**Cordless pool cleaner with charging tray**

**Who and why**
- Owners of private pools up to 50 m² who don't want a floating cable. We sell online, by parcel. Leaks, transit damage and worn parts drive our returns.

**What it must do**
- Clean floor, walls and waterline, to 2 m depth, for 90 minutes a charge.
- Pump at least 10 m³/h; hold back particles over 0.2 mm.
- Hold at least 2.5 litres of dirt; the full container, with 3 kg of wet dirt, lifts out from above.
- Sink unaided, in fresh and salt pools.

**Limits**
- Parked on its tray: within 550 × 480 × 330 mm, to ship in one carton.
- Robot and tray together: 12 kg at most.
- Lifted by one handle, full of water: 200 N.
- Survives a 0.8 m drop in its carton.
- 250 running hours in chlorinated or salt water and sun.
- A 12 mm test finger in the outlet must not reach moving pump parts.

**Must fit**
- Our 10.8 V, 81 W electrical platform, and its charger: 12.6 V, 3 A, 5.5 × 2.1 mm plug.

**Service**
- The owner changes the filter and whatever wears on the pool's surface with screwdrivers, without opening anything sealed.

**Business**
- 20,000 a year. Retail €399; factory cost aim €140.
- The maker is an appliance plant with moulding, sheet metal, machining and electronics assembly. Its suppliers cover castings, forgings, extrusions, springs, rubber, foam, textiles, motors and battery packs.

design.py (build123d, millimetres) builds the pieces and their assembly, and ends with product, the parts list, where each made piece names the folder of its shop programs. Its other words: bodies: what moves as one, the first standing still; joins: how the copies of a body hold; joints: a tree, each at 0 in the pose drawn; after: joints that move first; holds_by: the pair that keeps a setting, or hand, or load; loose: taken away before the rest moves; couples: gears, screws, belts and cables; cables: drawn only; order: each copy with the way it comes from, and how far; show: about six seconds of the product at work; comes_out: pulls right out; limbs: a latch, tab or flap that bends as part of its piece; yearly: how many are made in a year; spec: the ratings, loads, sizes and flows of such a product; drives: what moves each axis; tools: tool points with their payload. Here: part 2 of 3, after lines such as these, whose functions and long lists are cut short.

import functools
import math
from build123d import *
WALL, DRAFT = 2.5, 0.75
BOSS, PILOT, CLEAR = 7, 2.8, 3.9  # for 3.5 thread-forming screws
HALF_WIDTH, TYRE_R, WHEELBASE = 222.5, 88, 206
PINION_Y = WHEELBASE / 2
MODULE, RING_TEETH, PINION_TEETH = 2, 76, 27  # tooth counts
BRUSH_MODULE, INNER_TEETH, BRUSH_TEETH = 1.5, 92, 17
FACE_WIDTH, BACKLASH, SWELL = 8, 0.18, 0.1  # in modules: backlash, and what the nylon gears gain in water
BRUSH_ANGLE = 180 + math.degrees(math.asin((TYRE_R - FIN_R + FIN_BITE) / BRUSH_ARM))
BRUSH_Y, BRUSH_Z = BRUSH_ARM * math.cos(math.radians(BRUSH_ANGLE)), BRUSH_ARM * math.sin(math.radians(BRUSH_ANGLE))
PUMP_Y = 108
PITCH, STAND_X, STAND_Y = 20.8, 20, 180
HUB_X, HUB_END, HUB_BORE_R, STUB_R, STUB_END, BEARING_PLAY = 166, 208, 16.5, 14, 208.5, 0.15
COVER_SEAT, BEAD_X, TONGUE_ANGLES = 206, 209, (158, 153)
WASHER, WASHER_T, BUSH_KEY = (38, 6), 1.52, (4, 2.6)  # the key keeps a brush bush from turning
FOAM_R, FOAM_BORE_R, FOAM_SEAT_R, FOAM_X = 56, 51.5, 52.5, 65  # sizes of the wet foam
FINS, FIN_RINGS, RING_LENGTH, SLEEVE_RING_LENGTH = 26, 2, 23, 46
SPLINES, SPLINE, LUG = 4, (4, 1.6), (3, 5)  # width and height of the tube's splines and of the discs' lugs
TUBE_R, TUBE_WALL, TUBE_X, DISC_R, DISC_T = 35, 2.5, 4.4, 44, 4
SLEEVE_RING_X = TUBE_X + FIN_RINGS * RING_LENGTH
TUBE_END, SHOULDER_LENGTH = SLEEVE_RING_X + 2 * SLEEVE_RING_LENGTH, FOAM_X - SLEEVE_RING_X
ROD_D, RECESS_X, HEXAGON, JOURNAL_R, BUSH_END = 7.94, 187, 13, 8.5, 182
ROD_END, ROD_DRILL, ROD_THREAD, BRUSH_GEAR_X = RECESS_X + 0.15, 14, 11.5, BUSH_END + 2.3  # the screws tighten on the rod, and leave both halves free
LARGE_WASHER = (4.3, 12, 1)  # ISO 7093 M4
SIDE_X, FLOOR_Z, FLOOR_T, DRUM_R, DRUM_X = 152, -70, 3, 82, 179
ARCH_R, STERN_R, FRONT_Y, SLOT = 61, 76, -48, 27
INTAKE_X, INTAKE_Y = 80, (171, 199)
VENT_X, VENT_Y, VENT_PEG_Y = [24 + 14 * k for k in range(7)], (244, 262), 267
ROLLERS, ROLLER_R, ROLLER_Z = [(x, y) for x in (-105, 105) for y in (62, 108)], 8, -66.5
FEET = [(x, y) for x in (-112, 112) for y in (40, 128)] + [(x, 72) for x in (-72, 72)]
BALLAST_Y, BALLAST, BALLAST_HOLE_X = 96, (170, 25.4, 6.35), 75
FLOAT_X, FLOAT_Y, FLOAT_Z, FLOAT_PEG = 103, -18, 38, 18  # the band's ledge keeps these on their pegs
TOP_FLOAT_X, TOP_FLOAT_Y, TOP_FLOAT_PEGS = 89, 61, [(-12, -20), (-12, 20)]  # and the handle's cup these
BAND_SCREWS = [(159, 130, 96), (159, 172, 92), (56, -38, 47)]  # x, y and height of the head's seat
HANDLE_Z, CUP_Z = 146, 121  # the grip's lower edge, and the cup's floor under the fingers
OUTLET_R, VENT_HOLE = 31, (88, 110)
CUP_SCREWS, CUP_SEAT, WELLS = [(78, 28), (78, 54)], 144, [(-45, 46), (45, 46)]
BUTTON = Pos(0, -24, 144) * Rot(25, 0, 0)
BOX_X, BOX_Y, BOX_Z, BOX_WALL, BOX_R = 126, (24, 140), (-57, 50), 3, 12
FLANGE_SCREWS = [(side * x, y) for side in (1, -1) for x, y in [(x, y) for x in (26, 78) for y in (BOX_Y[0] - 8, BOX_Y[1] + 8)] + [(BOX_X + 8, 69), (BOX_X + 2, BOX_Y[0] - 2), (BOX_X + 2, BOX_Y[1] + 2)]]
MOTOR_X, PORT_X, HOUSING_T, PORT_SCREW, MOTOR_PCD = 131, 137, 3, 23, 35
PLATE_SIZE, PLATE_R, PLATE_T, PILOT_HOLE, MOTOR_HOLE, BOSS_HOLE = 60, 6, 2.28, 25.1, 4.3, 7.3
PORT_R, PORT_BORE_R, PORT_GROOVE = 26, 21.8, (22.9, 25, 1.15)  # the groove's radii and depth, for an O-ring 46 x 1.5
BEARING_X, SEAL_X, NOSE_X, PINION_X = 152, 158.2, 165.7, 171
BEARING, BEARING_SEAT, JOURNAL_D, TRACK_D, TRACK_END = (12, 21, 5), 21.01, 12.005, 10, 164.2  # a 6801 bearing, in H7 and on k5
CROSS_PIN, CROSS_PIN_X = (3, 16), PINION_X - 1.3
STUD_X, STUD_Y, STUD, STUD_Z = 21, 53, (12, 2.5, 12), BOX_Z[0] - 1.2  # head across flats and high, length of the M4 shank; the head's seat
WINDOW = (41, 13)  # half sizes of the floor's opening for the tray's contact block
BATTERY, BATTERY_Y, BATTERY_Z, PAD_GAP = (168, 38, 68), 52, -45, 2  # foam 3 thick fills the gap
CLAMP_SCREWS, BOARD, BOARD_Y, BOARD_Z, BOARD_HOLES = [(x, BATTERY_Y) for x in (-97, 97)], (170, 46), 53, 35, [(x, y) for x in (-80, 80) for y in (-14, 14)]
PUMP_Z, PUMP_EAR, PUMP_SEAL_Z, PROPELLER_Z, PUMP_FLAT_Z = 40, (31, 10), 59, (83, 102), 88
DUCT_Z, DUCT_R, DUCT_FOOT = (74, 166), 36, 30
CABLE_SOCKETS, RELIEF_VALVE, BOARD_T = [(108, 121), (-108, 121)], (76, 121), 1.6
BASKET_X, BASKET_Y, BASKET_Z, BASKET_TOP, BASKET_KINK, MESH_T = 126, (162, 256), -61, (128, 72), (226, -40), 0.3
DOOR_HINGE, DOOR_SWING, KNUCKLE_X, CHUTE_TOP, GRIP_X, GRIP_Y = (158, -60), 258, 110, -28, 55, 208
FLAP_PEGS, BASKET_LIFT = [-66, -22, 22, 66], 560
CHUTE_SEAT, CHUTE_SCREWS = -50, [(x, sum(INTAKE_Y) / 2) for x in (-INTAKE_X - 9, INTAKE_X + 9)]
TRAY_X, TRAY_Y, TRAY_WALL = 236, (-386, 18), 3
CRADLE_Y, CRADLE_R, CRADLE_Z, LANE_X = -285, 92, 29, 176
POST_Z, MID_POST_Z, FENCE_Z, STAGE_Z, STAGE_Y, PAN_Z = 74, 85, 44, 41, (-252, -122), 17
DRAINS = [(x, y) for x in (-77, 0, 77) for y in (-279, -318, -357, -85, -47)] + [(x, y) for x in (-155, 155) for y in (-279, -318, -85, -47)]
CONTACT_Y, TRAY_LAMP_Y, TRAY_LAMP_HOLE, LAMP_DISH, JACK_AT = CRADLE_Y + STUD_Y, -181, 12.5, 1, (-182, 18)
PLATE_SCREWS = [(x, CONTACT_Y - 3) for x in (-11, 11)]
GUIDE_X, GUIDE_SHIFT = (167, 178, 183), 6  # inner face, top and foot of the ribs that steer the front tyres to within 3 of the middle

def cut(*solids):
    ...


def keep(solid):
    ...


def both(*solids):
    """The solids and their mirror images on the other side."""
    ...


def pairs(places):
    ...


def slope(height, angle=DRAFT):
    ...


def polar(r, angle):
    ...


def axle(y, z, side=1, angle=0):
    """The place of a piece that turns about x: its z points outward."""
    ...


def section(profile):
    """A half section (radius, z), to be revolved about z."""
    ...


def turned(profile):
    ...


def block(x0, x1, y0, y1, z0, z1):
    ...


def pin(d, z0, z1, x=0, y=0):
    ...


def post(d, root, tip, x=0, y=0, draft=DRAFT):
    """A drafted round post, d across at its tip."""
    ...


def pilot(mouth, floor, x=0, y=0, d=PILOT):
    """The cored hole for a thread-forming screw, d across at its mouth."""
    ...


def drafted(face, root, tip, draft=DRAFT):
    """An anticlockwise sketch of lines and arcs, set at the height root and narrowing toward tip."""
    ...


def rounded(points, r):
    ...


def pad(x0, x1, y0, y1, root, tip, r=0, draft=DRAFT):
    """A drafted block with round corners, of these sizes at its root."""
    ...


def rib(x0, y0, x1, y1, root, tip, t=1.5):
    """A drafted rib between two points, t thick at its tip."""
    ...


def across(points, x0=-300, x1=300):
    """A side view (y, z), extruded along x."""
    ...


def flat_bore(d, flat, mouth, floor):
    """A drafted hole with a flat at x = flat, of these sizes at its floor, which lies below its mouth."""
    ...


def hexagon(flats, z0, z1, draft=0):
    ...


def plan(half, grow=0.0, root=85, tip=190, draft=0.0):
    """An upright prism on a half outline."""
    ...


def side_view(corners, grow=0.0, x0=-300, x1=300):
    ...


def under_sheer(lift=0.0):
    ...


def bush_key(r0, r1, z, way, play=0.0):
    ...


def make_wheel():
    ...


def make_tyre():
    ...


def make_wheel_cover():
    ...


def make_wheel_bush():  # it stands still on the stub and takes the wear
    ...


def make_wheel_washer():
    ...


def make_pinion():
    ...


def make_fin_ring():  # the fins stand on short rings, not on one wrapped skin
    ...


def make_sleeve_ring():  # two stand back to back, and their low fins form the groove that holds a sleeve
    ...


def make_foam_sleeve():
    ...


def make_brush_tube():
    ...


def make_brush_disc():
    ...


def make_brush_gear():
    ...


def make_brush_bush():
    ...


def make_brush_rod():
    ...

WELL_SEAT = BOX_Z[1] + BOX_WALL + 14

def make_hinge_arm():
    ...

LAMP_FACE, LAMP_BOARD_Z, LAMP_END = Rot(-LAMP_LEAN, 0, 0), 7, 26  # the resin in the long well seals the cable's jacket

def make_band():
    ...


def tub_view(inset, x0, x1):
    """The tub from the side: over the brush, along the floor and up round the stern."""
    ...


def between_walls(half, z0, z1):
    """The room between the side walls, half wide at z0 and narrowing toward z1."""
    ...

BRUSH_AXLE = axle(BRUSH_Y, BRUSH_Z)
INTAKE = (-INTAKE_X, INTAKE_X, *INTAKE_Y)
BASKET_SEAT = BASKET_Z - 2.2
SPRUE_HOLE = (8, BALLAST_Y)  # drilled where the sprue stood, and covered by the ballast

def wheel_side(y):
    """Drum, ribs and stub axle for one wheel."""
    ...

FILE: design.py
def make_chassis():
    floor = FLOOR_Z + FLOOR_T
    discs = [axle(y, 0, 1, 270) * pin(2 * DRUM_R, -SIDE_X, SIDE_X) for y in (0, WHEELBASE)]
    flank = across([(FRONT_Y, FLOOR_Z - 1), (238, FLOOR_Z - 1), (258.9, 60), (240.4, 120), (FRONT_Y + 0.6, 120), (FRONT_Y - 0.7, 64), (FRONT_Y, 40)]) & under_sheer(-WALL - 0.15)
    with BuildPart() as tub:
        add(tub_view(0, -SIDE_X, SIDE_X) & flank.fuse(*discs))
        cheeks = Compound(discs).cut(between_walls(SIDE_X - 2.3, -DRUM_R - 1, 90), block(-200, 200, PINION_Y, 300, 0, 90))
        stern = WHEELBASE + STERN_R
        add([*cheeks.solids(), *both(drafted(rounded([(137, stern - 1), (SIDE_X - 2, stern - 1), (SIDE_X - 2, stern + 5.8), (146, stern + 5.8)], 0), 0, -WALL))])  # shelves close the corners under the band
        cut(tub_view(FLOOR_T, -SIDE_X, SIDE_X) & between_walls(SIDE_X - 2.2, 105, FLOOR_Z))
        sides = [wheel_side(y).cut(axle(PINION_Y, 0) * post(62, DRUM_X + 1, SIDE_X - 2)) for y in (0, WHEELBASE)]
        lugs = [axle(y, z - WALL - 7, 1) * pad(-3.8, 3.8, -7, 8, SIDE_X - 1, x + 3.7, 1).cut(block(-9, 9, 7, 9, 0, 200)) for x, y, z in BAND_SCREWS[:2]]
        lugs = [lug.cut(pad(SIDE_X + 0.2, x - 3.2, y - 1.9, y + 1.9, z - WALL, z - WALL - 11.5)) for lug, (x, y, z) in zip(lugs, BAND_SCREWS)]
        add(both(*[s for side in sides for s in side.solids()], BRUSH_AXLE * post(27.6, SIDE_X - 1, BUSH_END), *lugs))
        inside = [pad(-INTAKE_X - 2.2, INTAKE_X + 2.2, INTAKE_Y[0] - 2.2, INTAKE_Y[1] + 2.2, FLOOR_Z + 1, z, 6) for z in (BASKET_SEAT, FLOOR_Z - 5)]
        x, y, z = BAND_SCREWS[2]
        on_arch = [post(BOSS, BRUSH_Z + ARCH_R - 1, z - WALL, x, y), rib(FLOAT_X - 26, FLOAT_Y, FLOAT_X + 26, FLOAT_Y, 15, FLOAT_Z), *[post(3.6, 15, FLOAT_Z + 20, FLOAT_X + dx, FLOAT_Y) for dx in (-FLOAT_PEG, FLOAT_PEG)]]
        guides = [rib(BASKET_X + 0.4, y, SIDE_X - 0.5, y, floor - 1, 20, 1.1) for y in (180, 220)]
        guides += [rib(95, BASKET_Y[1] + 0.3, 95, 277, -62, -28), rib(110, 178, 110, 222, floor - 1, BASKET_SEAT), rib(92, 155, 92, BASKET_Y[0] - 0.5, floor - 1, BASKET_Z + 8)]
        add(inside + both(*[s & tub_view(1, -SIDE_X, SIDE_X) for s in on_arch + guides]))
        cut(both(BRUSH_AXLE * turned([(0, 140), (10.8, 140), (11.2, BUSH_END - 6), (11.2, BUSH_END - 0.5), (11.7, BUSH_END), (0, BUSH_END)]), BRUSH_AXLE * bush_key(10, 15, BUSH_END, -1, 0.1),
                 side_view([(PINION_Y - SLOT / 2, -SLOT / 2, SLOT / 2 - 0.3), (PINION_Y + SLOT / 2, -SLOT / 2, SLOT / 2 - 0.3), (PINION_Y + SLOT / 2 + 1.3, 110), (PINION_Y - SLOT / 2 - 1.3, 110)], 0, 140, SIDE_X)))
        holes = [pilot(z - WALL, z - WALL - 12, x, y) for x, y, z in pairs(BAND_SCREWS)]
        holes += [pad(*INTAKE, z, FLOOR_Z + 1.5, 4) for z in (BASKET_SEAT + 1, FLOOR_Z - 6)] + [pad(-WINDOW[0], WINDOW[0], STUD_Y - WINDOW[1], STUD_Y + WINDOW[1], floor + 1, FLOOR_Z - 1, 4)]
        holes += [pin(CLEAR, FLOOR_Z - 1, floor + 1, x, y) for x, y in FEET] + both(pin(4.5, FLOOR_Z - 1, floor + 1, BALLAST_HOLE_X, BALLAST_Y))
        holes += [s for x, y in ROLLERS for s in (pad(x - 4.3, x + 4.3, y - 9, y + 9, floor + 1, FLOOR_Z - 1), axle(y, ROLLER_Z) * pin(4.3, x - 11.3, x + 11.3))]
        holes += both(*[pad(x - 4.5, x + 4.5, *VENT_Y, -70, -40, 2, 0) for x in VENT_X], *[pin(3, -50, -30, x, VENT_PEG_Y) for x in VENT_X[::3]])
        cut(holes, pin(SPRUE_HOLE[0], FLOOR_Z - 1, floor + 1, 0, SPRUE_HOLE[1]))
    return tub.part


def make_drain_flap():
    middle, half = VENT_X[3], VENT_X[-1] - VENT_X[3] + 8
    with BuildPart() as flap:
        add(axle(WHEELBASE, 0) * pin(2 * STERN_R + 3.1, -half, half))
        cut(axle(WHEELBASE, 0) * pin(2 * STERN_R + 0.1, -half, half))
        keep(block(-half, half, VENT_Y[0] - 3, VENT_PEG_Y + 5, -80, 0))
        peg = turned([(0, -52), (1.5, -52), (1.5, -37), (1.9, -36.6), (0.9, -32), (0, -32)])  # pulled through its hole
        add([Pos(x - middle, VENT_PEG_Y) * peg & axle(WHEELBASE, 0) * pin(2 * STERN_R + 1.5, -half, half) for x in VENT_X[::3]])
    return flap.part


def make_roller():
    half = [(0, 11), (1.5, 11), (1.9, 10.6), (2, 1.2), (ROLLER_R - 2, 1.2), (ROLLER_R - 1.8, 4), (ROLLER_R - 0.6, 4), (ROLLER_R, 0)]
    with BuildPart() as roller:
        revolve(section([(r, -z) for r, z in half[:-1]] + half[::-1]), Axis.Z)
    return roller.part


def make_ballast():
    with BuildPart() as plate:
        with BuildSketch():
            Rectangle(*BALLAST[:2])
        extrude(amount=BALLAST[2])
        with GridLocations(2 * BALLAST_HOLE_X, 0, 2, 1):
            Hole(2)
    return plate.part


def make_float():
    with BuildPart() as foam:
        add(pad(-34, 34, -22, 22, 0, 38, 6, 2))
        cut([post(3.2, 0, 24, x, draft=0.5) for x in (-FLOAT_PEG, FLOAT_PEG)])
    return foam.part


def make_top_float():
    with BuildPart() as foam:
        add(pad(-35, 35, -49, 49, 0, 77, 6, 1))
        cut(pad(-50, -13, -60, 60, 78, CUP_Z - 4 - RIB_TOP, 0, 1))  # a step under the handle's cup
        cut([post(4, 0, 28, u, v, 0.55) for u, v in TOP_FLOAT_PEGS])
    return foam.part


# ---- Motor box

COVER_TOP, RIB_TOP, FLANGE_Z, GROOVE_Z = BOX_Z[1] + BOX_WALL, BOX_Z[1] + 10, BOX_Z[1] - 5.3, BOX_Z[1] - 2.3
PORT_SCREWS = [(u, v) for u in (-PORT_SCREW, PORT_SCREW) for v in (-PORT_SCREW, PORT_SCREW)]
MOTOR_SCREWS = [polar(MOTOR_PCD / 2, 45 + 90 * k) for k in range(4)]
PUMP_SCREWS = pairs([(PUMP_EAR[0], PUMP_Y + v) for v in (-PUMP_EAR[1], PUMP_EAR[1])])
DUCT_SCREWS = [(u, PUMP_Y + v) for u in (-DUCT_FOOT, DUCT_FOOT) for v in (-DUCT_FOOT, DUCT_FOOT)]
CLAMP_FOOT, STUD_NUT_Z, PLATE_X = BATTERY_Z + 1, BOX_Z[0] + BOX_WALL + LARGE_WASHER[2], MOTOR_X + PLATE_T
TERMINAL_Z = STUD_NUT_Z + 3.2


def box_plan(grow, root, tip, draft=DRAFT):
    return pad(-BOX_X - grow, BOX_X + grow, BOX_Y[0] - grow, BOX_Y[1] + grow, root, tip, BOX_R + grow, draft)


def skirt(x, y, u, v):
    """A wall from the box down to the chassis, which closes an opening in its floor."""
    bottom, floor = BOX_Z[0], FLOOR_Z + FLOOR_T
    return pad(x - u - 2, x + u + 2, y - v - 2, y + v + 2, bottom + 1, floor, 4).cut(pad(x - u, x + u, y - v, y + v, floor, bottom + 1, 2))


def port_groove(face, way):
    inner, outer, depth = PORT_GROOVE
    return turned([(inner, face), (outer, face), (outer, face + way * depth), (inner, face + way * depth)])


def port_bore():
    return post(2 * PORT_BORE_R - 0.4, MOTOR_X, BOX_X - 8)


def make_motor_box():
    (bottom, top), floor, port = BOX_Z, BOX_Z[0] + BOX_WALL, axle(PINION_Y, 0)
    with BuildPart() as box:
        add([box_plan(0, top, bottom), box_plan(13, GROOVE_Z, FLANGE_Z), box_plan(3.9, GROOVE_Z, top)])
        add([post(7.6, GROOVE_Z - 1, z, x, y) for x, y in FLANGE_SCREWS for z in (top, top - 13)])
        add(both(port * post(2 * PORT_R, BOX_X - 4, MOTOR_X), *[port * s for u, v in PORT_SCREWS for s in (post(BOSS, BOX_X - 5, PORT_X, u, v), rib(0.78 * u, 0.78 * v, u, v, BOX_X - 4, MOTOR_X, 2.5))]))
        add(both(post(STUD[0] + 6, bottom + 1, STUD_Z - 2, STUD_X, STUD_Y).cut(Pos(STUD_X, STUD_Y) * hexagon(STUD[0] + 0.3, STUD_Z - 2, STUD_Z))))  # collars hold the studs' heads while their nuts are tightened
        add([post(BOSS, bottom + 1, FLOOR_Z + FLOOR_T, x, y) for x, y in FEET])
        add([rib(x + dx, y - 11, x + dx, y + 11, bottom + 1, ROLLER_Z + 2.2) for x, y in ROLLERS for dx in (-8, 8)])  # saddles over the rollers' axles
        add([skirt(0, STUD_Y, WINDOW[0] + 1, WINDOW[1] + 1), *[skirt(x, y, 12, 10) for x, y in ROLLERS]])
        cut(box_plan(-BOX_WALL, top, floor), box_plan(2.4, top, GROOVE_Z).cut(box_plan(-1.5, GROOVE_Z, top)))
        add([post(BOSS, floor - 1, CLAMP_FOOT, x, y) for x, y in CLAMP_SCREWS] + both(*[rib(x, 31, x, 73, floor - 1, BATTERY_Z) for x in (40, 76)]))
        cut(both(port * port_bore(), port * port_groove(MOTOR_X, -1), *[port * pilot(PORT_X, BOX_X, u, v) for u, v in PORT_SCREWS]))
        cut([pilot(top, top - 11, x, y) for x, y in FLANGE_SCREWS], [pilot(FLOOR_Z + FLOOR_T, bottom + 0.6, x, y) for x, y in FEET], [pilot(CLAMP_FOOT, floor - 1, x, y) for x, y in CLAMP_SCREWS])
        cut(both(pin(4.2, STUD_Z, floor, STUD_X, STUD_Y), pin(7.8, STUD_Z, STUD_Z + 1.15, STUD_X, STUD_Y)))
    return box.part


def make_gasket():
    with BuildPart() as gasket:
        with BuildLine() as path:
            add(rounded([(x, y) for x, y in ((-BOX_X - 0.45, BOX_Y[0] - 0.45), (BOX_X + 0.45, BOX_Y[0] - 0.45), (BOX_X + 0.45, BOX_Y[1] + 0.45), (-BOX_X - 0.45, BOX_Y[1] + 0.45))], BOX_R + 0.45).outer_wire())
        with BuildSketch(Plane(path.line @ 0, z_dir=path.line % 0)):
            Circle(1.5)
        sweep()
    return gasket.part


def make_box_cover():
    top = BOX_Z[1]
    with BuildPart() as cover:
        add(box_plan(13, top, COVER_TOP))
        add(box_plan(-BOX_WALL - 0.4, top + 1, top - 7).cut(box_plan(-BOX_WALL - 2.2, top - 8, top)))  # the spigot keeps the rim flat on the gasket between the screws
        add([rib(-BOX_X + 2, y, BOX_X - 2, y, COVER_TOP - 1, RIB_TOP) for y in (30, 62)] + both(*[rib(x, 30, x, y, COVER_TOP - 1, RIB_TOP) for x, y in ((WELLS[1][0], 62), (62, 134), (90, 134))]))
        add(both(*[post(4.4, top + 1, RIB_TOP + 24, TOP_FLOAT_X + u, TOP_FLOAT_Y + v) for u, v in TOP_FLOAT_PEGS]))
        add(post(24.4, top + 1, PUMP_SEAL_Z + 7.5, 0, PUMP_Y))
        bosses = [(x, y, COVER_TOP, DUCT_Z[0] - 3) for x, y in DUCT_SCREWS] + [(x, y, COVER_TOP, WELL_SEAT - WALL) for x, y in WELLS] + [(x, y, top, PUMP_Z) for x, y in PUMP_SCREWS]
        add([post(BOSS, top + 1.5, tip, x, y) for x, y, root, tip in bosses])
        cut([pilot(tip, tip + math.copysign(max(11.2, abs(root - tip)), root - tip), x, y) for x, y, root, tip in bosses])
        z = PUMP_SEAL_Z
        cut(Pos(0, PUMP_Y) * turned([(0, top), (9.3, top), (8.9, top + 0.5), (8.8, z - 1.5), (6, z - 1.5), (6, z), (9.5, z), (9.5, z + 7), (10, z + 7.5), (0, z + 7.5)]))
        cut([pin(CLEAR, top, COVER_TOP, x, y) for x, y in FLANGE_SCREWS], [pin(12.2, top, COVER_TOP, x, y) for x, y in [*CABLE_SOCKETS, RELIEF_VALVE]])
    return cover.part


def make_motor_plate():  # it carries the gearbox between two O-rings, so that the motor's screws stay dry and its heat reaches the water
    with BuildPart() as plate:
        with BuildSketch():
            RectangleRounded(PLATE_SIZE, PLATE_SIZE, PLATE_R)
        extrude(amount=PLATE_T)
        Hole(PILOT_HOLE / 2)
        with Locations(*MOTOR_SCREWS):
            Hole(MOTOR_HOLE / 2)
        with Locations(*PORT_SCREWS):
            Hole(BOSS_HOLE / 2)
    return plate.part


def make_drive_housing():
    face, half, seat, shoulder = PORT_X + HOUSING_T, PORT_SCREW + 6, BEARING_SEAT / 2, BEARING_X + BEARING[2]
    with BuildPart() as housing:
        add([pad(-half, half, -half, half, PORT_X, face, 6), post(SLOT - 1, face - 1, NOSE_X)])
        revolve(section([(PORT_BORE_R, PLATE_X), (PORT_R - 0.1, PLATE_X), (PORT_R, PORT_X), (PORT_BORE_R - 0.1, PORT_X)]), Axis.Z)
        add([post(BOSS + 3.6, PORT_X, PORT_X - 1.5, u, v) for u, v in PORT_SCREWS])  # sockets that locate it on the box's bosses
        cut(port_groove(PLATE_X, 1), [s for u, v in PORT_SCREWS for s in (pin(BOSS + 0.2, PORT_X - 1.5, PORT_X, u, v), pin(CLEAR, PORT_X, face, u, v))])
        cut(turned([(0, PORT_X), (seat + 0.5, PORT_X), (seat + 0.3, BEARING_X - 0.5), (seat, BEARING_X), (seat, shoulder), (8, shoulder), (8, SEAL_X), (9.42, SEAL_X), (9.5, NOSE_X - 0.5), (10, NOSE_X), (0, NOSE_X)]))
    return housing.part


SOCKET = (MOTOR_X + 3, BEARING_X - 1)
SOCKET_D, SOCKET_FLOOR, SLEEVE_D, SET_SCREWS = 8.04, SOCKET[1] - 2.6, 17, (SOCKET[0] + 5, SOCKET[0] + 11)
SHAFT_NECK, SHAFT_END = PINION_X + FACE_WIDTH + 0.1, PINION_X + FACE_WIDTH + 8.1  # the nut tightens on the shaft's shoulder, not on the pinion
COLLAR_D, END_D, LEAD_IN = 14, 8, 20  # each step is smaller than the last: the bearing clears the seal's track, and the lips clear the cross hole
CONE_END = TRACK_END + (TRACK_D - END_D) / 2 / math.tan(math.radians(LEAD_IN))


def make_drive_shaft():
    (z0, z1), neck, bore, seat, step = SOCKET, SHAFT_NECK, SOCKET_D / 2, JOURNAL_D / 2, BEARING_X + BEARING[2]
    with BuildPart() as shaft:
        revolve(section([(0, SOCKET_FLOOR), (bore, SOCKET_FLOOR), (bore, z0 + 0.4), (bore + 0.4, z0), (SLEEVE_D / 2 - 0.4, z0), (SLEEVE_D / 2, z0 + 0.4), (SLEEVE_D / 2, z1), (COLLAR_D / 2, z1), (COLLAR_D / 2, BEARING_X),
                         (seat, BEARING_X), (seat, step - 0.3), (seat - 0.3, step), (TRACK_D / 2, step), (TRACK_D / 2, TRACK_END), (END_D / 2, CONE_END), (END_D / 2, neck - 0.3), (END_D / 2 - 0.3, neck),
                         (2.35, neck), (2.35, neck + 1.6), (3, neck + 2.25), (3, SHAFT_END - 0.6), (2.4, SHAFT_END), (0, SHAFT_END)]), Axis.Z)
        cut(Plane.YZ.location * pin(CROSS_PIN[0] + 0.1, -5, 5, 0, CROSS_PIN_X))
        cut([Plane.YZ.location * pin(4, 2, SLEEVE_D / 2, 0, x) for x in SET_SCREWS])  # M4, onto the gearbox's flat
    return shaft.part


def make_charging_stud():
    flats, height, length = STUD
    with BuildPart() as stud:
        add(hexagon(flats, -height, 0))
        revolve(section([(0, 0), (2, 0), (2, length - 0.4), (1.6, length), (0, length)]), Axis.Z)
    return stud.part


def clamp_arch():
    x, top = BATTERY[0] / 2 - 8, BATTERY_Z + BATTERY[2] - 12
    return Solid.extrude(Plane.XZ * rounded([(-x, CLAMP_FOOT - 1), (x, CLAMP_FOOT - 1), (x - 10, top), (10 - x, top)], 0), (0, 100, 0))


def make_battery_clamp():
    length, width, height = BATTERY
    top, x, y0, y1 = BATTERY_Z + height + PAD_GAP, length / 2 + 0.3, BATTERY_Y - width / 2 - 0.3, BATTERY_Y + width / 2 + 0.3
    with BuildPart() as clamp:
        add(pad(-x - 3.2, x + 3.2, y0 - 3.2, y1 + 3.2, CLAMP_FOOT, top + 2.2, 3))
        add([pad(u - 11, u + 11, v - 8, v + 8, CLAMP_FOOT, CLAMP_FOOT + WALL, 4) for u, v in [(math.copysign(abs(u) - 5, u), v) for u, v in CLAMP_SCREWS]])
        add(both(*[rib(x + 2, BATTERY_Y + v, CLAMP_SCREWS[1][0] + 3, BATTERY_Y + v, CLAMP_FOOT + 1, CLAMP_FOOT + 14) for v in (-6, 6)]))
        add([post(6, top + 1, BOARD_Z, u, BOARD_Y + v) for u, v in BOARD_HOLES])
        cut(pad(-x - 1, x + 1, y0 - 1, y1 + 1, CLAMP_FOOT, top, 1))
        cut(clamp_arch())
        cut([pin(CLEAR, CLAMP_FOOT, CLAMP_FOOT + 3, u, v) for u, v in CLAMP_SCREWS], [pilot(BOARD_Z, top + 1.4, u, BOARD_Y + v, 2.3) for u, v in BOARD_HOLES])
    return clamp.part


def make_main_board():
    with BuildPart() as board:
        with BuildSketch():
            Rectangle(*BOARD)
            with Locations(*BOARD_HOLES):
                Circle(1.6, mode=Mode.SUBTRACT)
        extrude(amount=BOARD_T)
    return board.part


LAMP_BOARD_D = 14


def make_lamp_board():
    with BuildPart() as board:
        Cylinder(LAMP_BOARD_D / 2, BOARD_T, align=(Align.CENTER, Align.CENTER, Align.MIN))
    return board.part


# ---- Pump

GRILLE_Z = DUCT_Z[1] - 3


def make_pump_duct():
    (z0, z1), r = DUCT_Z, DUCT_R
    with BuildPart() as duct:
        revolve(section([(r - 2.3, z0), (r - 2.3, z0 - 3), (r, z0 - 3), (r, z0), (OUTLET_R + 2.3, z1), (OUTLET_R + 0.1, z1), (OUTLET_R, GRILLE_Z - 3)]), Axis.Z)
        with PolarLocations(0, 4, 45):
            add(pad(r - 1.5, 47, -5, 5, z0 - 3, z0, 3))
        with Locations([Rot(0, 0, 90 * k + a) for k in range(4) for a in (-26, -13, 0, 13, 26)]):
            add(pad(r - 2.2, r + 1.5, -1.1, 1.1, z0 - 3, COVER_TOP + 1.5))  # the comb round the inlet
            add(pad(r - 1.5, r + 1.5, -1.1, 1.1, z0 - 3, z0 + 8))
        add([rib(-OUTLET_R - 1, 0, OUTLET_R + 1, 0, GRILLE_Z - 3, z1, 2.4), rib(0, -OUTLET_R - 1, 0, OUTLET_R + 1, GRILLE_Z - 3, z1, 2.4)])  # no opening passes a 12 mm finger
        add([turned([(a, GRILLE_Z - 3), (a + 1.6, GRILLE_Z - 3), (a + 1.5, z1), (a + 0.1, z1)]) for a in (13.2, 22.1)])
        with Locations([(x, y - PUMP_Y) for x, y in DUCT_SCREWS]):
            add([post(BOSS + 3.6, z0 - 2, tip) for tip in (z0, z0 - 4.5)])  # sockets centre it on the cover's bosses
            cut(pin(BOSS + 0.3, z0 - 4.5, z0 - 3), pin(CLEAR, z0 - 4, z0 + 1))
    return duct.part


BLADE_R, BLADE_SWEEP, BLADE_RISE = 31.5, 90, 9  # 36 of pitch


def blade(r0, r1, low, high, past=0):
    """A helical blade; low and high are measured from its middle surface."""
    middle, angles = sum(PROPELLER_Z) / 2, [(BLADE_SWEEP + 2 * past) * (k / 6 - 0.5) for k in range(7)]
    rise = lambda a: middle - BLADE_RISE * a / BLADE_SWEEP
    return Solid.make_loft([Rot(0, 0, a) * section([(r0, rise(a) + low), (r1, rise(a) + low), (r1, rise(a) + high), (r0, rise(a) + high)]).outer_wire() for a in angles])


def make_propeller():
    z0, z1 = PROPELLER_Z
    with BuildPart() as propeller:
        revolve(section([(0, z0), (6.8, z0), (7, (z0 + z1) / 2), (6.8, z1), (0, z1)]), Axis.Z)
        with PolarLocations(0, 3):
            add(blade(6, BLADE_R, -1, 1))
        cut(flat_bore(8.04, 3.02, z1, PUMP_FLAT_Z), post(8.6, z0, PUMP_FLAT_Z, draft=3))
    return propeller.part


# ---- Basket

BASKET_WALL = 2.2


def basket_body(inset):
    (y0, y1), (high, low) = BASKET_Y, BASKET_TOP
    roof = side_view([(y0 - 10, -70), (y1 + 10, -70), (y1 + 10, low - (high - low) * 10 / (y1 - y0)), (y0 - 10, high + (high - low) * 10 / (y1 - y0))], -inset)
    return pad(-BASKET_X + inset, BASKET_X - inset, y0 + inset, y1 - inset, BASKET_Z - 4, 140, 12 - inset, 1.2) & roof


def under_basket(lift):
    """All under the basket's lower rim, which turns up at the rear."""
    y, z = BASKET_KINK
    rise = (z - BASKET_Z) / (BASKET_Y[1] - y)
    return side_view([(100, -120), (330, -120), (330, BASKET_Z + rise * (330 - y)), (y, BASKET_Z, 12), (100, BASKET_Z)], lift)


COLUMNS, GRIP_Z, GRIP_TOP, LATCH_Z = [(3, 52), (58, 109)], 122, 141, -21  # the shut lid holds the basket down by its handle


def basket_windows():
    """Front, rear, side and top windows, each a list of cutters."""
    (y0, y1), mid = BASKET_Y, sum(BASKET_Y) / 2
    front = both(*[block(a, b, y0 - 5, mid - 20, *rows) for a, b in COLUMNS for rows in ((-47, 32), (38, 114))])
    rear = both(*[block(a, b, mid + 20, y1 + 5, -28, 64).cut(block(-14, 14, 0, 300, -40, -4)) for a, b in COLUMNS])
    outlines = [[(y0 + 14, -51), (y1 - 32, -51), (y1 - 15, -38), (y1 - 15, 4), (y0 + 14, 4)], [(y0 + 15, 10), (y1 - 15, 10), (y1 - 16, 58), (y0 + 16, 58)], [(y0 + 16, 64), (y1 - 16, 64), (y1 - 16, 72), (y0 + 17, 108)]]
    side = [across(o, BASKET_X - 10, BASKET_X + 5) for o in outlines]
    top = both(*[block(a, b, *rows, 70, 140) for a, b in COLUMNS for rows in ((y0 + 12, GRIP_Y - 7), (GRIP_Y + 7, y1 - 11))])
    return front, rear, side, top


def make_basket():
    (y, z), rear = DOOR_HINGE, BASKET_Y[1]
    front, back, side, top = basket_windows()
    with BuildPart() as basket:
        add(basket_body(0))
        cut(under_basket(0))
        add(both(post(BOSS, 90, GRIP_Z, GRIP_X, GRIP_Y), axle(y, z) * pin(7, KNUCKLE_X, KNUCKLE_X + 7), block(KNUCKLE_X, KNUCKLE_X + 7, y, BASKET_Y[0] + 1.5, z - 1, z + 2)))
        add(across([(rear - 2, LATCH_Z - 0.2), (rear + 1.4, LATCH_Z - 0.2), (rear + 1.4, LATCH_Z - 1), (rear - 2, LATCH_Z - 7)], -4.5, 4.5))  # nib for the door's catch
        add(both(across([(rear - 2, LATCH_Z + 15), (rear + 3.5, LATCH_Z + 8), (rear + 3.5, LATCH_Z - 14), (rear - 2, LATCH_Z - 16)], 10.2, 12)))  # cheeks that shield it
        cut(basket_body(BASKET_WALL))
        cut(front, back, both(*side), top)
        cut(both(pilot(GRIP_Z, 102, GRIP_X, GRIP_Y), axle(y, z) * pin(3.25, KNUCKLE_X - 1, BASKET_X)))
    return basket.part


def make_filter_mesh():
    with BuildPart() as mesh:
        add(basket_body(BASKET_WALL))
        cut(basket_body(BASKET_WALL + MESH_T), under_basket(4))
    return mesh.part

def make_basket_handle():
    with BuildPart() as handle:
        add(pad(-GRIP_X - 7, GRIP_X + 7, GRIP_Y - 7, GRIP_Y + 7, GRIP_TOP - 10, GRIP_TOP, 6.9))
        cut(pad(-GRIP_X - 5, GRIP_X + 5, GRIP_Y - 5, GRIP_Y + 5, GRIP_TOP - 10, GRIP_TOP - BASKET_WALL, 4.9))
        add(both(post(10.8, GRIP_TOP - 1, 107, GRIP_X, GRIP_Y)))
        cut(both(*[post(BOSS + 0.4, mouth, floor, GRIP_X, GRIP_Y) for mouth, floor in ((107, GRIP_Z), (GRIP_TOP, GRIP_Z + BASKET_WALL))], pin(CLEAR, GRIP_Z, GRIP_Z + 3, GRIP_X, GRIP_Y)))
    return handle.part


def chute(grow, top):
    """The way from the intake up into the basket, or a wall round it."""
    return pad(-INTAKE_X - grow, INTAKE_X + grow, INTAKE_Y[0] - grow, INTAKE_Y[1] + grow, BASKET_Z - (1 if grow else 3), top, 4 + grow)


def make_intake_chute():
    front, foot, flange = INTAKE_Y[0], CHUTE_SEAT - 2, CHUTE_SEAT + BASKET_WALL
    with BuildPart() as tube:
        add([chute(2, CHUTE_TOP), chute(4, flange)])
        cut(block(-100, 100, 150, 220, BASKET_Z - 2, foot), chute(2.15, CHUTE_SEAT))
        add([post(11, CHUTE_SEAT, flange, x, y) for x, y in CHUTE_SCREWS])
        cut(chute(0, CHUTE_TOP + 0.1), [pin(CLEAR, CHUTE_SEAT, flange, x, y) for x, y in CHUTE_SCREWS])
        add(pad(-INTAKE_X + 6, INTAKE_X - 6, front - 0.5, front + 6, CHUTE_TOP - 2, CHUTE_TOP, 0))
        add([Pos(x, front + 2.5, CHUTE_TOP) * turned([(0, -1), (1.5, -1), (1.5, 3), (1.7, 3.3), (1.1, 5), (0, 5)]) for x in FLAP_PEGS])  # barbed pegs
    return tube.part


def make_basket_door():
    (y, z), (y0, y1), (front, rear) = DOOR_HINGE, BASKET_Y, INTAKE_Y
    with BuildPart() as door:
        add((pad(-BASKET_X, BASKET_X, y0, y1, -70, -30, 12, 0) & under_basket(-0.2)).cut(under_basket(-2.2)))
        rim = pad(-BASKET_X + 2.9, BASKET_X - 2.9, y0 + 2.9, y1 - 2.9, BASKET_Z - 2, -30, 9, 1.2).cut(pad(-BASKET_X + 5.2, BASKET_X - 5.2, y0 + 5.2, y1 - 5.2, -30, BASKET_Z - 3, 7, 0.55))
        add((rim & under_basket(3)).cut(under_basket(-1)))
        add([chute(2, CHUTE_SEAT), *[post(BOSS, BASKET_Z - 1, CHUTE_SEAT, u, v) for u, v in CHUTE_SCREWS]])
        add(pad(-INTAKE_X - 4.6, INTAKE_X + 4.6, front - 4.6, rear + 4.6, BASKET_Z - 1, BASKET_SEAT - 3.3, 8.4))  # a skirt laps the chassis' intake
        cut(chute(0, CHUTE_TOP), pad(-INTAKE_X - 2.8, INTAKE_X + 2.8, front - 2.8, rear + 2.8, BASKET_SEAT - 3.3, BASKET_SEAT, 6.6))
        cut([pilot(CHUTE_SEAT, BASKET_Z - 0.5, u, v) for u, v in CHUTE_SCREWS])
        add(both(axle(y, z) * pin(7, KNUCKLE_X - 10.3, KNUCKLE_X - 0.3), block(KNUCKLE_X - 10.3, KNUCKLE_X - 0.3, y, y0 + 1, BASKET_SEAT, BASKET_Z - 0.2)))
        add([pad(-9.5, 9.5, y1 + 0.1, y1 + 2.6, BASKET_KINK[1] - 3, LATCH_Z + 9, 0, 0.55), block(-9, 9, y1 - 1, y1 + 1, BASKET_KINK[1] - 3, BASKET_KINK[1] - 1)])
        cut(block(-5, 5, y1 - 1, y1 + 3, LATCH_Z - 7, LATCH_Z), both(axle(y, z) * pin(2.95, KNUCKLE_X - 11, KNUCKLE_X)))
    return door.part


def make_intake_flap():
    front, rear = INTAKE_Y
    with BuildPart() as flap:
        add(pad(-INTAKE_X - 2, INTAKE_X + 2, front - 1.5, rear + 3, CHUTE_TOP, CHUTE_TOP + 1.2, 2))
        add([pad(-INTAKE_X - 1, INTAKE_X + 1, front - 1, front + 6, CHUTE_TOP + 1, CHUTE_TOP + 3, 1), *[rib(x, front + 10, x, rear + 2, CHUTE_TOP + 1, CHUTE_TOP + 3, 1.2) for x in (-80, -40, 0, 40, 80)]])
        cut([pin(2.7, CHUTE_TOP, CHUTE_TOP + 3, x, front + 2.5) for x in FLAP_PEGS])
    return flap.part


# ---- Charging tray

TRAY_LEAN = 1.5
JACK = Pos(slope(JACK_AT[1], TRAY_LEAN) - TRAY_X, *JACK_AT) * Rot(0, TRAY_LEAN - 90, 0)
JACK_HOLE = axle(*JACK_AT, -1) * pin(8.3, TRAY_X - 6, TRAY_X + 1)


def guide_rib(inset):
    """It follows the cradle, a little ahead of it, and its outer flank is a funnel for the tyre."""
    (inner, top, foot), r = GUIDE_X, CRADLE_R + inset
    flank = turned([(0, 150), (r, 150), (r, top - inset / 2), (r + 13, 2 * foot - top - inset / 2), (0, 2 * foot - top - inset / 2)])
    return pad(inner - 1 + inset, foot + 3, STAGE_Y[0] + 2 + inset, -198 - inset, 26, POST_Z - inset, 0, 1.5).cut(axle(CRADLE_Y - GUIDE_SHIFT, CRADLE_Z + CRADLE_R, 1, 90) * flank)


def tray_body(inset):
    (y0, y1), i, mid = TRAY_Y, inset, CRADLE_Y + WHEELBASE / 2
    outline = [(0, y0 - 11, 1700), (TRAY_X, y0 + 1, 7), (TRAY_X, y1, 7), (0, y1, 0)]
    pans = [[(0, y0 + 2, 1600), (LANE_X - 3, y0 + 11, 7), (LANE_X - 3, STAGE_Y[0], 7), (0, STAGE_Y[0], 0)], [(0, STAGE_Y[1], 0), (LANE_X - 3, STAGE_Y[1], 7), (LANE_X - 3, y1 - 11, 7), (0, y1 - 11, 0)]]
    with BuildPart() as body:
        add(plan(outline, -i, 0, MID_POST_Z - i, TRAY_LEAN))
        cut([block(-300, 300, a, b, POST_Z - i, 100) for a, b in ((-420, CRADLE_Y), (CRADLE_Y + WHEELBASE, 50))])
        cut([axle(CRADLE_Y + y, CRADLE_Z + CRADLE_R, 1, 90) * pin(2 * (CRADLE_R + i), -300, 300) for y in (0, WHEELBASE)])
        cut(pad(-LANE_X - 1 - i, LANE_X + 1 + i, -420, 50, 90, FENCE_Z - i, 0, 3), pad(-LANE_X + 2 - i, LANE_X - 2 + i, CRADLE_Y, CRADLE_Y + WHEELBASE, 50, STAGE_Z - i, 0, 3))
        cut([pad(-LANE_X - 12 - i, LANE_X + 12 + i, a, b, 90, 61 - i, 0, 3) for a, b in ((-420, CRADLE_Y), (CRADLE_Y + WHEELBASE, 50))])
        cut([plan(p, i, 46, PAN_Z - i, 3) for p in pans], axle(mid, MID_POST_Z + 5, 1, 90) * pin(15 + 2 * i, -300, 300))
        add(both(guide_rib(i)))
        fillet(body.edges().filter_by_position(Axis.Z, PAN_Z - i - 0.01, PAN_Z - i + 0.01).filter_by(lambda e: e.bounding_box().size.Z < 0.01), 2.5 + i)
        if not i:
            fillet(body.edges().filter_by(Axis.X).filter_by(lambda e: e.center().Z > POST_Z - 0.1 and e.length > 30), 3)
            sides = [f for f in body.faces() if f.bounding_box().min.Z < 0.1 < f.center().Z]
            fillet([e for f in sides for e in f.edges() if min(v.Z for v in e.vertices()) > PAN_Z], 2)
    return body.part.solids()[0]


def make_tray():
    with BuildPart() as tray:
        add(tray_body(0))
        marks = [pad(-22, 22, -340, -296, PAN_Z - 1, PAN_Z + 0.8, 2).cut(pad(-20, 20, -338, -298, PAN_Z + 1, PAN_Z, 1)), Pos(0, -318) * turned([(7, PAN_Z - 1), (13, PAN_Z - 1), (12, PAN_Z + 0.8), (8, PAN_Z + 0.8)])]
        marks += both(drafted(rounded([(107, -223), (120, -182), (107, -194), (94, -182)], 0), STAGE_Z - 1, STAGE_Z + 0.6, 0), pad(101, 117, -161, -159, STAGE_Z - 1, STAGE_Z + 0.8))
        add(marks)
        room = tray_body(TRAY_WALL)
        feet = [rib(3 - LANE_X, y, LANE_X - 3, y, PAN_Z - 1, 1, 1.6) for y in (-338, -298, -66, -26)] + both(rib(115, STAGE_Y[0] + 1, 115, STAGE_Y[1] - 1, STAGE_Z, 16, 1.6))  # ribs under the pans
        cut(room.cut(*feet))
        cut([pin(6, 10, 20, x, y) for x, y in DRAINS], pin(TRAY_LAMP_HOLE, 30, 50, 0, TRAY_LAMP_Y), post(19, STAGE_Z, STAGE_Z - LAMP_DISH, 0, TRAY_LAMP_Y, 70), JACK_HOLE)
        cut([pin(3.3, 30, 50, x, y) for x, y in PLATE_SCREWS], both(pin(7, 30, 50, STUD_X, CONTACT_Y)))
    return tray.part


BLOCK_TOP, BLOCK_ARC = 54, (30, CONTACT_Y + 33)  # radius and centre of the hollow in the block's back


def block_room(grow=0.0):
    """The hollow under the contact block."""
    (r, centre), y = BLOCK_ARC, CONTACT_Y
    return pad(-29.5 - grow, 29.5 + grow, y - 6 - grow, y + 6 + grow, STAGE_Z, BLOCK_TOP - 2.2 + grow, 1 + grow, 2).cut(post(2 * (r + 2.2 - grow), BLOCK_TOP, STAGE_Z, 0, centre, 2))


def make_contact_plate():
    (r, centre), y, top = BLOCK_ARC, CONTACT_Y, STAGE_Z + 3
    with BuildPart() as plate:
        add(pad(-65, 65, y - 13, y + 52, STAGE_Z, top, 10, 1.5).cut(post(42, top + 1, STAGE_Z - 1, 0, TRAY_LAMP_Y, 3)))
        fillet(plate.edges().group_by(Axis.Z)[-1], 1.5)
        add(pad(-32, 32, y - 8.5, y + 8.5, top - 1, BLOCK_TOP, 2, 3).cut(post(2 * r, BLOCK_TOP, top - 1, 0, centre, 2)))
        cut(block_room())
        add([post(6, BLOCK_TOP - 1, STAGE_Z, u, v) for u, v in PLATE_SCREWS] + both(post(8, BLOCK_TOP - 1, BLOCK_TOP - 7, STUD_X, y)))
        cut([pilot(STAGE_Z, BLOCK_TOP - 2.2, u, v, 2.3) for u, v in PLATE_SCREWS], both(pin(4.95, STAGE_Z, BLOCK_TOP, STUD_X, y)))
    return plate.part


# ---- Bought parts

def cross_recess(d, top):
    return [block(-a, a, -b, b, top - 0.45 * d, top + 1) for a, b in ((0.45 * d, 0.1 * d), (0.1 * d, 0.45 * d))]


def make_tapping_screw(d, length):
    with BuildPart() as screw:
        revolve(section([(0, -length), (0.1 * d, -length), (d / 2, 0.8 * d - length), (d / 2, 0), (0.95 * d, 0), (0.95 * d, 0.48 * d), (0.64 * d, 0.83 * d), (0, 0.83 * d)]), Axis.Z)
        cut(cross_recess(d, 0.83 * d))
    return screw.part


def make_pan_screw(length):  # ISO 7045 M4
    with BuildPart() as screw:
        revolve(section([(0, -length), (1.55, -length), (2, 0.5 - length), (2, 0), (4, 0), (4, 1.4), (2.45, 3.1), (0, 3.1)]), Axis.Z)
        cut(cross_recess(4, 3.1))
    return screw.part


def make_set_screw():  # ISO 4026 M4 x 5
    with BuildPart() as screw:
        revolve(section([(0, -5), (1.55, -5), (2, -4.5), (2, 0), (0, 0)]), Axis.Z)
        cut(hexagon(2, -1.6, 0))
    return screw.part


def make_nut(d, flats, height):
    with BuildPart() as nut:
        add(hexagon(flats, 0, height))
        keep(turned([(d / 2, 0), (flats / 2, 0), (0.6 * flats, 0.08 * flats), (0.6 * flats, height - 0.08 * flats), (flats / 2, height), (d / 2, height)]))
    return nut.part


def make_cap_nut():  # DIN 1587 M6
    with BuildPart() as nut:
        add([make_nut(6, 10, 4.8), pin(9.5, 4.8, 7.25), Pos(0, 0, 7.25) * Solid.make_sphere(4.75, angle1=0)])
        cut(pin(6, 0, 7.2))
    return nut.part


def make_ring(bore, outside, height):
    with BuildPart() as ring:
        Cylinder(outside / 2, height, align=(Align.CENTER, Align.CENTER, Align.MIN))
        Hole(bore / 2)
    return ring.part


def make_dowel(d, length):
    with BuildPart() as dowel:
        Cylinder(d / 2, length, align=(Align.CENTER, Align.CENTER, Align.MIN))
        chamfer(dowel.edges().filter_by(GeomType.CIRCLE), d / 10)
    return dowel.part


def make_o_ring(bore, cord):
    with BuildPart() as ring:
        Torus((bore + cord) / 2, cord / 2)
    return ring.part


def make_lip_seal(bore):  # 19 x 7, with a dust lip
    r = bore / 2
    with BuildPart() as seal:
        revolve(section([(r + 0.8, 0), (9.5, 0), (9.5, 7), (8, 7), (8, 2), (r + 2, 2), (r + 2, 6), (r + 0.8, 6), (r - 0.05, 5), (r + 0.8, 3.5), (r + 0.8, 1.6), (r - 0.05, 0.8)]), Axis.Z)
    return seal.part


GEARMOTOR_END = MOTOR_X - 100


def make_gearmotor():  # 42 mm planetary gearbox on a 555 motor
    with BuildPart() as case:
        revolve(section([(0, GEARMOTOR_END), (17, GEARMOTOR_END), (18.5, GEARMOTOR_END + 1.5), (18.5, MOTOR_X - 46), (21, MOTOR_X - 46), (21, MOTOR_X), (12.5, MOTOR_X),
                         (12.5, MOTOR_X + 2), (4.05, MOTOR_X + 2), (4.05, MOTOR_X - 12), (0, MOTOR_X - 12)]), Axis.Z)
        add([block(u - 1.5, u + 1.5, -0.3, 0.3, GEARMOTOR_END - 5, GEARMOTOR_END) for u in (-14, 14)])  # terminals
        cut([pin(4, MOTOR_X - 9, MOTOR_X, u, v) for u, v in MOTOR_SCREWS])
    return case.part


def make_gearmotor_shaft():
    with BuildPart() as shaft:
        add(pin(8, MOTOR_X - 11.9, SOCKET[1] - 3))
        cut(block(3, 5, -5, 5, SOCKET[0] + 2, SOCKET[1]))
    return shaft.part


PUMP_END = PUMP_Z - 78


def make_pump_motor():  # with two ball bearings and a flange
    with BuildPart() as case:
        revolve(section([(0, PUMP_END), (21, PUMP_END), (22.5, PUMP_END + 1.5), (22.5, PUMP_Z), (8.75, PUMP_Z), (8.75, PUMP_SEAL_Z - 2), (4.05, PUMP_SEAL_Z - 2), (4.05, PUMP_END + 6), (0, PUMP_END + 6)]), Axis.Z)
        add(pad(-PUMP_EAR[0] - 5, PUMP_EAR[0] + 5, -PUMP_EAR[1] - 5, PUMP_EAR[1] + 5, PUMP_Z - 3, PUMP_Z, 4, 0).cut(pin(20, 0, PUMP_Z)))
        add([block(-2.4, 2.4, v - 0.4, v + 0.4, PUMP_END - 6, PUMP_END) for v in (-16, 16)])  # terminals
        cut([pin(CLEAR, PUMP_Z - 3, PUMP_Z, x, y - PUMP_Y) for x, y in PUMP_SCREWS])
    return case.part


def make_pump_shaft():
    z0, z1 = PUMP_FLAT_Z, PROPELLER_Z[1]
    with BuildPart() as shaft:
        add([pin(8, PUMP_END + 6.1, z1), pin(6, z1, z1 + 7.6)])
        cut(block(3, 5, -5, 5, z0, z1))
    return shaft.part


def make_battery():  # 18 cells 18650 in two rows, shrink-wrapped with their protection board
    with BuildPart() as pack:
        with BuildSketch():
            RectangleRounded(*BATTERY[:2], 9)
        extrude(amount=BATTERY[2])
    return pack.part


def make_battery_pad():
    with BuildPart() as foam:
        Box(25, 30, 3, align=(Align.CENTER, Align.CENTER, Align.MIN))
    return foam.part


def make_ring_terminal():  # DIN 46234 4-1
    with BuildPart() as terminal:
        add([pin(8, 0, 0.8), block(-1.6, 1.6, 0, 8, 0, 0.8)])
        add(Pos(0, 7, 1.6) * Rot(-90, 0, 0) * make_ring(1.6, 3.4, 5))
        cut(pin(4.3, 0, 0.8))
    return terminal.part


SOCKET_TOP, SOCKET_TAIL, PLUG_LENGTH = 7, -12, 26


def make_cable_socket():  # IEC 61076-2-104 M8 socket on an M12 x 1.5 barrel, sold potted and with its sealing ring
    with BuildPart() as socket:
        revolve(section([(0, SOCKET_TAIL), (6, SOCKET_TAIL), (6, 0), (5.5, 0), (5.5, SOCKET_TOP), (4, SOCKET_TOP), (4, 0), (0, 0)]), Axis.Z)
        add(make_nut(8, 15, 3.5))
    return socket.part


def make_cable_plug():  # moulded onto its cable
    with BuildPart() as plug:
        revolve(section([(0, -6), (4, -6), (4, 0), (5, 0), (5, 16), (3.4, PLUG_LENGTH), (0, PLUG_LENGTH)]), Axis.Z)
    return plug.part


def make_relief_valve():  # M12 x 1.5, sold with its sealing ring; water holds it shut, and gas from a failing cell opens it
    with BuildPart() as valve:
        revolve(section([(3, -10), (6, -10), (6, 0), (7, 0), (7, 7), (6, 8), (0, 8), (0, 2), (3, 2)]), Axis.Z)
        add(make_nut(8, 15, 3.5))
    return valve.part


def make_push_button():  # for a 22 mm panel hole
    with BuildPart() as button:
        revolve(section([(0, -28), (9, -28), (9, -14), (11, -14), (11, 0), (12.5, 0), (12.5, 1), (11.5, 2), (8.5, 2), (8.5, 1.4), (8, 1.4), (8, 2.4), (0, 2.8)]), Axis.Z)
    return button.part


def make_potting():
    with BuildPart() as resin:
        revolve(section([(0, LAMP_BOARD_Z + 1.6), (7.12, LAMP_BOARD_Z + 1.6), (7.34, LAMP_END - 0.5), (0, LAMP_END - 0.5)]), Axis.Z)
    return resin.part


def make_spring_pin():
    with BuildPart() as contact:
        revolve(section([(0, -15), (0.8, -15), (0.8, -11), (2.5, -11), (2.5, 0), (3.25, 0), (3.25, 1), (1.5, 1), (1.5, 6), (0.9, 7), (0, 7)]), Axis.Z)
    return contact.part


def make_charge_lamp():  # for a 12 mm panel hole
    with BuildPart() as lamp:
        revolve(section([(0, -18), (4.5, -18), (4.5, -12), (6, -12), (6, 0), (8, 0), (8, 1), (6, 2.4), (4, 2.4), (3, 3.2), (0, 3.6)]), Axis.Z)
    return lamp.part


def make_jack():  # 5.5 x 2.1
    with BuildPart() as jack:
        revolve(section([(0, -13), (3.25, -13), (3.25, -8), (4, -8), (4, 0), (5, 0), (5, 2), (2.85, 2), (2.85, -7), (1, -7), (1, 0), (0, 0)]), Axis.Z)
    return jack.part


# ---- Places

ROBOT = Pos(STAND_X, STAND_Y, TYRE_R) * Rot(-PITCH, 0, 0) * Pos(0, -WHEELBASE, 0)
FLIP, SIDES = Rot(180, 0, 0), {"left": 1, "right": -1}
WHEELS = [ROBOT * axle(y, 0, side, phase) for side in SIDES.values() for y, phase in ((0, 0), (WHEELBASE, 180 / RING_TEETH))]
COVERS = [ROBOT * axle(y, 0, side, angle) for side in SIDES.values() for y, angle in zip((0, WHEELBASE), TONGUE_ANGLES)]
DRIVES = [ROBOT * axle(PINION_Y, 0, side) for side in SIDES.values()]
BRUSHES = [ROBOT * axle(BRUSH_Y, BRUSH_Z, side, BRUSH_ANGLE * (1 - INNER_TEETH / BRUSH_TEETH)) for side in SIDES.values()]
PUMP, SWITCH = ROBOT * Pos(0, PUMP_Y), ROBOT * BUTTON


def from_above(places, z=None):
    return [ROBOT * Pos(*p[:2], p[2] if z is None else z) for p in places]


def from_below(places, z=None, drop=0.0):
    return [place * Pos(0, 0, -drop) * FLIP for place in from_above(places, z)]


if __name__ == "__main__":
    wheel, tyre, wheel_cover, wheel_bush, wheel_washer, pinion = make_wheel(), make_tyre(), make_wheel_cover(), make_wheel_bush(), make_wheel_washer(), make_pinion()
    fin_ring, foam_sleeve, brush_tube, brush_disc, brush_gear, brush_bush = make_fin_ring(), make_foam_sleeve(), make_brush_tube(), make_brush_disc(), make_brush_gear(), make_brush_bush()
    sleeve_ring, motor_plate, drive_seal, large_washer = make_sleeve_ring(), make_motor_plate(), make_lip_seal(TRACK_D), make_ring(*LARGE_WASHER)
    drain_flap, roller, foam_float, hinge_arm = make_drain_flap(), make_roller(), make_float(), make_hinge_arm()
    drive_housing, drive_shaft, charging_stud, gearmotor, gearmotor_shaft = make_drive_housing(), make_drive_shaft(), make_charging_stud(), make_gearmotor(), make_gearmotor_shaft()
    screw, wheel_screw, board_screw, plate_screw = make_tapping_screw(3.5, 13), make_tapping_screw(5.5, 25), make_tapping_screw(2.9, 9.5), make_tapping_screw(2.9, 13)
    motor_screw, ballast_screw, set_screw, cap_nut, washer = make_pan_screw(10), make_pan_screw(8), make_set_screw(), make_cap_nut(), make_ring(6.4, 12, 1.6)
    inner_ring, outer_ring, port_ring, stud_ring = make_ring(BEARING[0], 14.9, BEARING[2]), make_ring(15, *BEARING[1:]), make_o_ring(46, 1.5), make_o_ring(4, 1.5)
    stud_nut, cable_socket, cable_plug, gland_nut, spring_pin = make_nut(4, 7, 3.2), make_cable_socket(), make_cable_plug(), make_nut(12, 18, 6), make_spring_pin()
    lid_pin, guard_screw, door_pin, cross_pin, friction_ring = make_dowel(4, 28), make_tapping_screw(2.2, 13), make_dowel(3, 16), make_dowel(*CROSS_PIN), make_o_ring(2.2, 1.5)
    top_float, battery_pad, ring_terminal, lock_nut = make_top_float(), make_battery_pad(), make_ring_terminal(), make_nut(4, 7, 2)
    shaft_ends = [*[drive * Pos(0, 0, SHAFT_NECK) for drive in DRIVES], PUMP * Pos(0, 0, PROPELLER_Z[1])]
    studs = pairs([(STUD_X, STUD_Y)])
    assembly = Compound(children=[
        ROBOT * make_chassis(),  # Chassis-1
        ROBOT * make_band(),  # Band-1
        *[place * screw for place in from_above(pairs(BAND_SCREWS))],  # Band screw
        *[ROBOT * Pos(side * VENT_X[3], 0) * drain_flap for side in SIDES.values()],  # Drain flap
        *[ROBOT * Pos(x, 0) * axle(y, ROLLER_Z) * roller for x, y in ROLLERS],  # Roller
        ROBOT * Pos(0, BALLAST_Y, FLOOR_Z + FLOOR_T) * make_ballast(),  # Ballast-1
        *[place * ballast_screw for place in from_below(pairs([(BALLAST_HOLE_X, BALLAST_Y)]), FLOOR_Z)],  # Ballast screw
        *[place * foam_float for place in from_above(pairs([(FLOAT_X, FLOAT_Y, FLOAT_Z)]))],  # Float
        *[place * wheel for place in WHEELS],  # Wheel
        *[place * tyre for place in WHEELS],  # Tyre
        *[ROBOT * axle(y, 0, side, BRUSH_ANGLE) * wheel_bush for side in SIDES.values() for y in (0, WHEELBASE)],  # Wheel bush
        *[place * wheel_cover for place in COVERS],  # Wheel cover
        *[place * Pos(0, 0, STUB_END) * wheel_washer for place in WHEELS],  # Wheel washer
        *[place * Pos(0, 0, STUB_END + WASHER_T) * wheel_screw for place in WHEELS],  # Wheel screw
        *[ROBOT * axle(BRUSH_Y, BRUSH_Z, side) * brush_bush for side in SIDES.values()],  # Brush bush
        *[place * brush_gear for place in BRUSHES],  # Brush gear
        *[place * Pos(0, 0, TUBE_X) * brush_tube for place in BRUSHES],  # Brush tube
        *[place * end * brush_disc for place in BRUSHES for end in (Pos(0, 0, TUBE_X), Pos(0, 0, TUBE_END) * FLIP)],  # Brush disc
        *[place * Pos(0, 0, TUBE_X + k * RING_LENGTH) * Rot(0, 0, k * 360 / SPLINES) * fin_ring for place in BRUSHES for k in range(FIN_RINGS)],  # Fin ring
        *[place * end * sleeve_ring for place in BRUSHES for end in (Pos(0, 0, SLEEVE_RING_X), Pos(0, 0, TUBE_END) * FLIP)],  # Sleeve ring
        *[place * Pos(0, 0, FOAM_X) * foam_sleeve for place in BRUSHES],  # Foam sleeve
        BRUSHES[0] * make_brush_rod(),  # Brush rod-1
        *[place * Pos(0, 0, ROD_END) * large_washer for place in BRUSHES],  # Rod washer
        *[place * Pos(0, 0, ROD_END + LARGE_WASHER[2]) * motor_screw for place in BRUSHES],  # Rod screw
        ROBOT * make_motor_box(),  # Motor box-1
        *[place * screw for place in from_below(FEET, FLOOR_Z)],  # Foot screw
        ROBOT * Pos(0, 0, GROOVE_Z + 1.15) * make_gasket(),  # Gasket-1
        ROBOT * make_box_cover(),  # Box cover-1
        *[place * screw for place in from_above(FLANGE_SCREWS, COVER_TOP)],  # Flange screw
        *[place * cable_socket for place in from_above(CABLE_SOCKETS, COVER_TOP)],  # Cable socket
        *[place * cable_plug for place in from_above(CABLE_SOCKETS, COVER_TOP + SOCKET_TOP)],  # Cable plug
        ROBOT * Pos(*RELIEF_VALVE, COVER_TOP) * make_relief_valve(),  # Relief valve-1
        *[place * gland_nut for place in from_below([*CABLE_SOCKETS, RELIEF_VALVE], BOX_Z[1])],  # Gland nut
        *[ROBOT * Pos(side * TOP_FLOAT_X, TOP_FLOAT_Y, RIB_TOP) * Rot(0, 0, 90 - 90 * side) * top_float for side in SIDES.values()],  # Top float
        *[place * charging_stud for place in from_above(studs, STUD_Z)],  # Charging stud
        *[place * stud_ring for place in from_above(studs, STUD_Z + 0.58)],  # Stud O-ring
        *[place * large_washer for place in from_above(studs, BOX_Z[0] + BOX_WALL)],  # Stud washer
        *[place * stud_nut for place in from_above(studs, STUD_NUT_Z)],  # Stud nut
        *[place * ring_terminal for place in from_above(studs, TERMINAL_Z)],  # Ring terminal
        *[place * lock_nut for place in from_above(studs, TERMINAL_Z + 0.8)],  # Lock nut
        ROBOT * Pos(0, BATTERY_Y, BATTERY_Z) * make_battery(),  # Battery-1
        *[place * battery_pad for place in from_above(pairs([(60, BATTERY_Y)]), BATTERY_Z + BATTERY[2])],  # Battery pad
        ROBOT * make_battery_clamp(),  # Battery clamp-1
        *[place * screw for place in from_above(CLAMP_SCREWS, CLAMP_FOOT + WALL)],  # Clamp screw
        ROBOT * Pos(0, BOARD_Y, BOARD_Z) * make_main_board(),  # Main board-1
        *[place * board_screw for place in from_above([(u, BOARD_Y + v) for u, v in BOARD_HOLES], BOARD_Z + BOARD_T)],  # Board screw
        *[place * drive_housing for place in DRIVES],  # Drive housing
        *[place * Pos(0, 0, MOTOR_X) * motor_plate for place in DRIVES],  # Motor plate
        *[place * Pos(0, 0, x) * port_ring for place in DRIVES for x in (MOTOR_X - PORT_GROOVE[2] / 2, PLATE_X + PORT_GROOVE[2] / 2)],  # Port O-ring
        *[place * Pos(u, v, PORT_X + HOUSING_T) * screw for place in DRIVES for u, v in PORT_SCREWS],  # Port screw
        *[place * gearmotor for place in DRIVES],  # Gearmotor
        *[place * gearmotor_shaft for place in DRIVES],  # Gearmotor shaft
        *[place * Pos(u, v, PLATE_X) * motor_screw for place in DRIVES for u, v in MOTOR_SCREWS],  # Motor screw
        *[place * drive_shaft for place in DRIVES],  # Drive shaft
        *[place * Pos(8, 0, x) * Rot(0, 90, 0) * set_screw for place in DRIVES for x in SET_SCREWS],  # Set screw
        *[place * Pos(-CROSS_PIN[1] / 2, 0, CROSS_PIN_X) * Rot(0, 90, 0) * cross_pin for place in DRIVES],  # Cross pin
        *[place * Pos(0, 0, BEARING_X) * inner_ring for place in DRIVES],  # Bearing inner ring
        *[place * Pos(0, 0, BEARING_X) * outer_ring for place in DRIVES],  # Bearing outer ring
        *[place * Pos(0, 0, SEAL_X) * drive_seal for place in DRIVES],  # Drive seal
        PUMP * Pos(0, 0, PUMP_SEAL_Z) * make_lip_seal(8),  # Shaft seal-1
        *[place * pinion for place in DRIVES],  # Pinion
        *[place * washer for place in shaft_ends],  # Shaft washer
        *[place * Pos(0, 0, 1.6) * cap_nut for place in shaft_ends],  # Cap nut
        PUMP * make_pump_motor(),  # Pump motor-1
        PUMP * make_pump_shaft(),  # Pump shaft-1
        *[place * screw for place in from_below(PUMP_SCREWS, PUMP_Z - 3)],  # Pump screw
        PUMP * make_propeller(),  # Propeller-1
        PUMP * make_pump_duct(),  # Pump duct-1
        *[place * screw for place in from_above(DUCT_SCREWS, DUCT_Z[0])],  # Duct screw
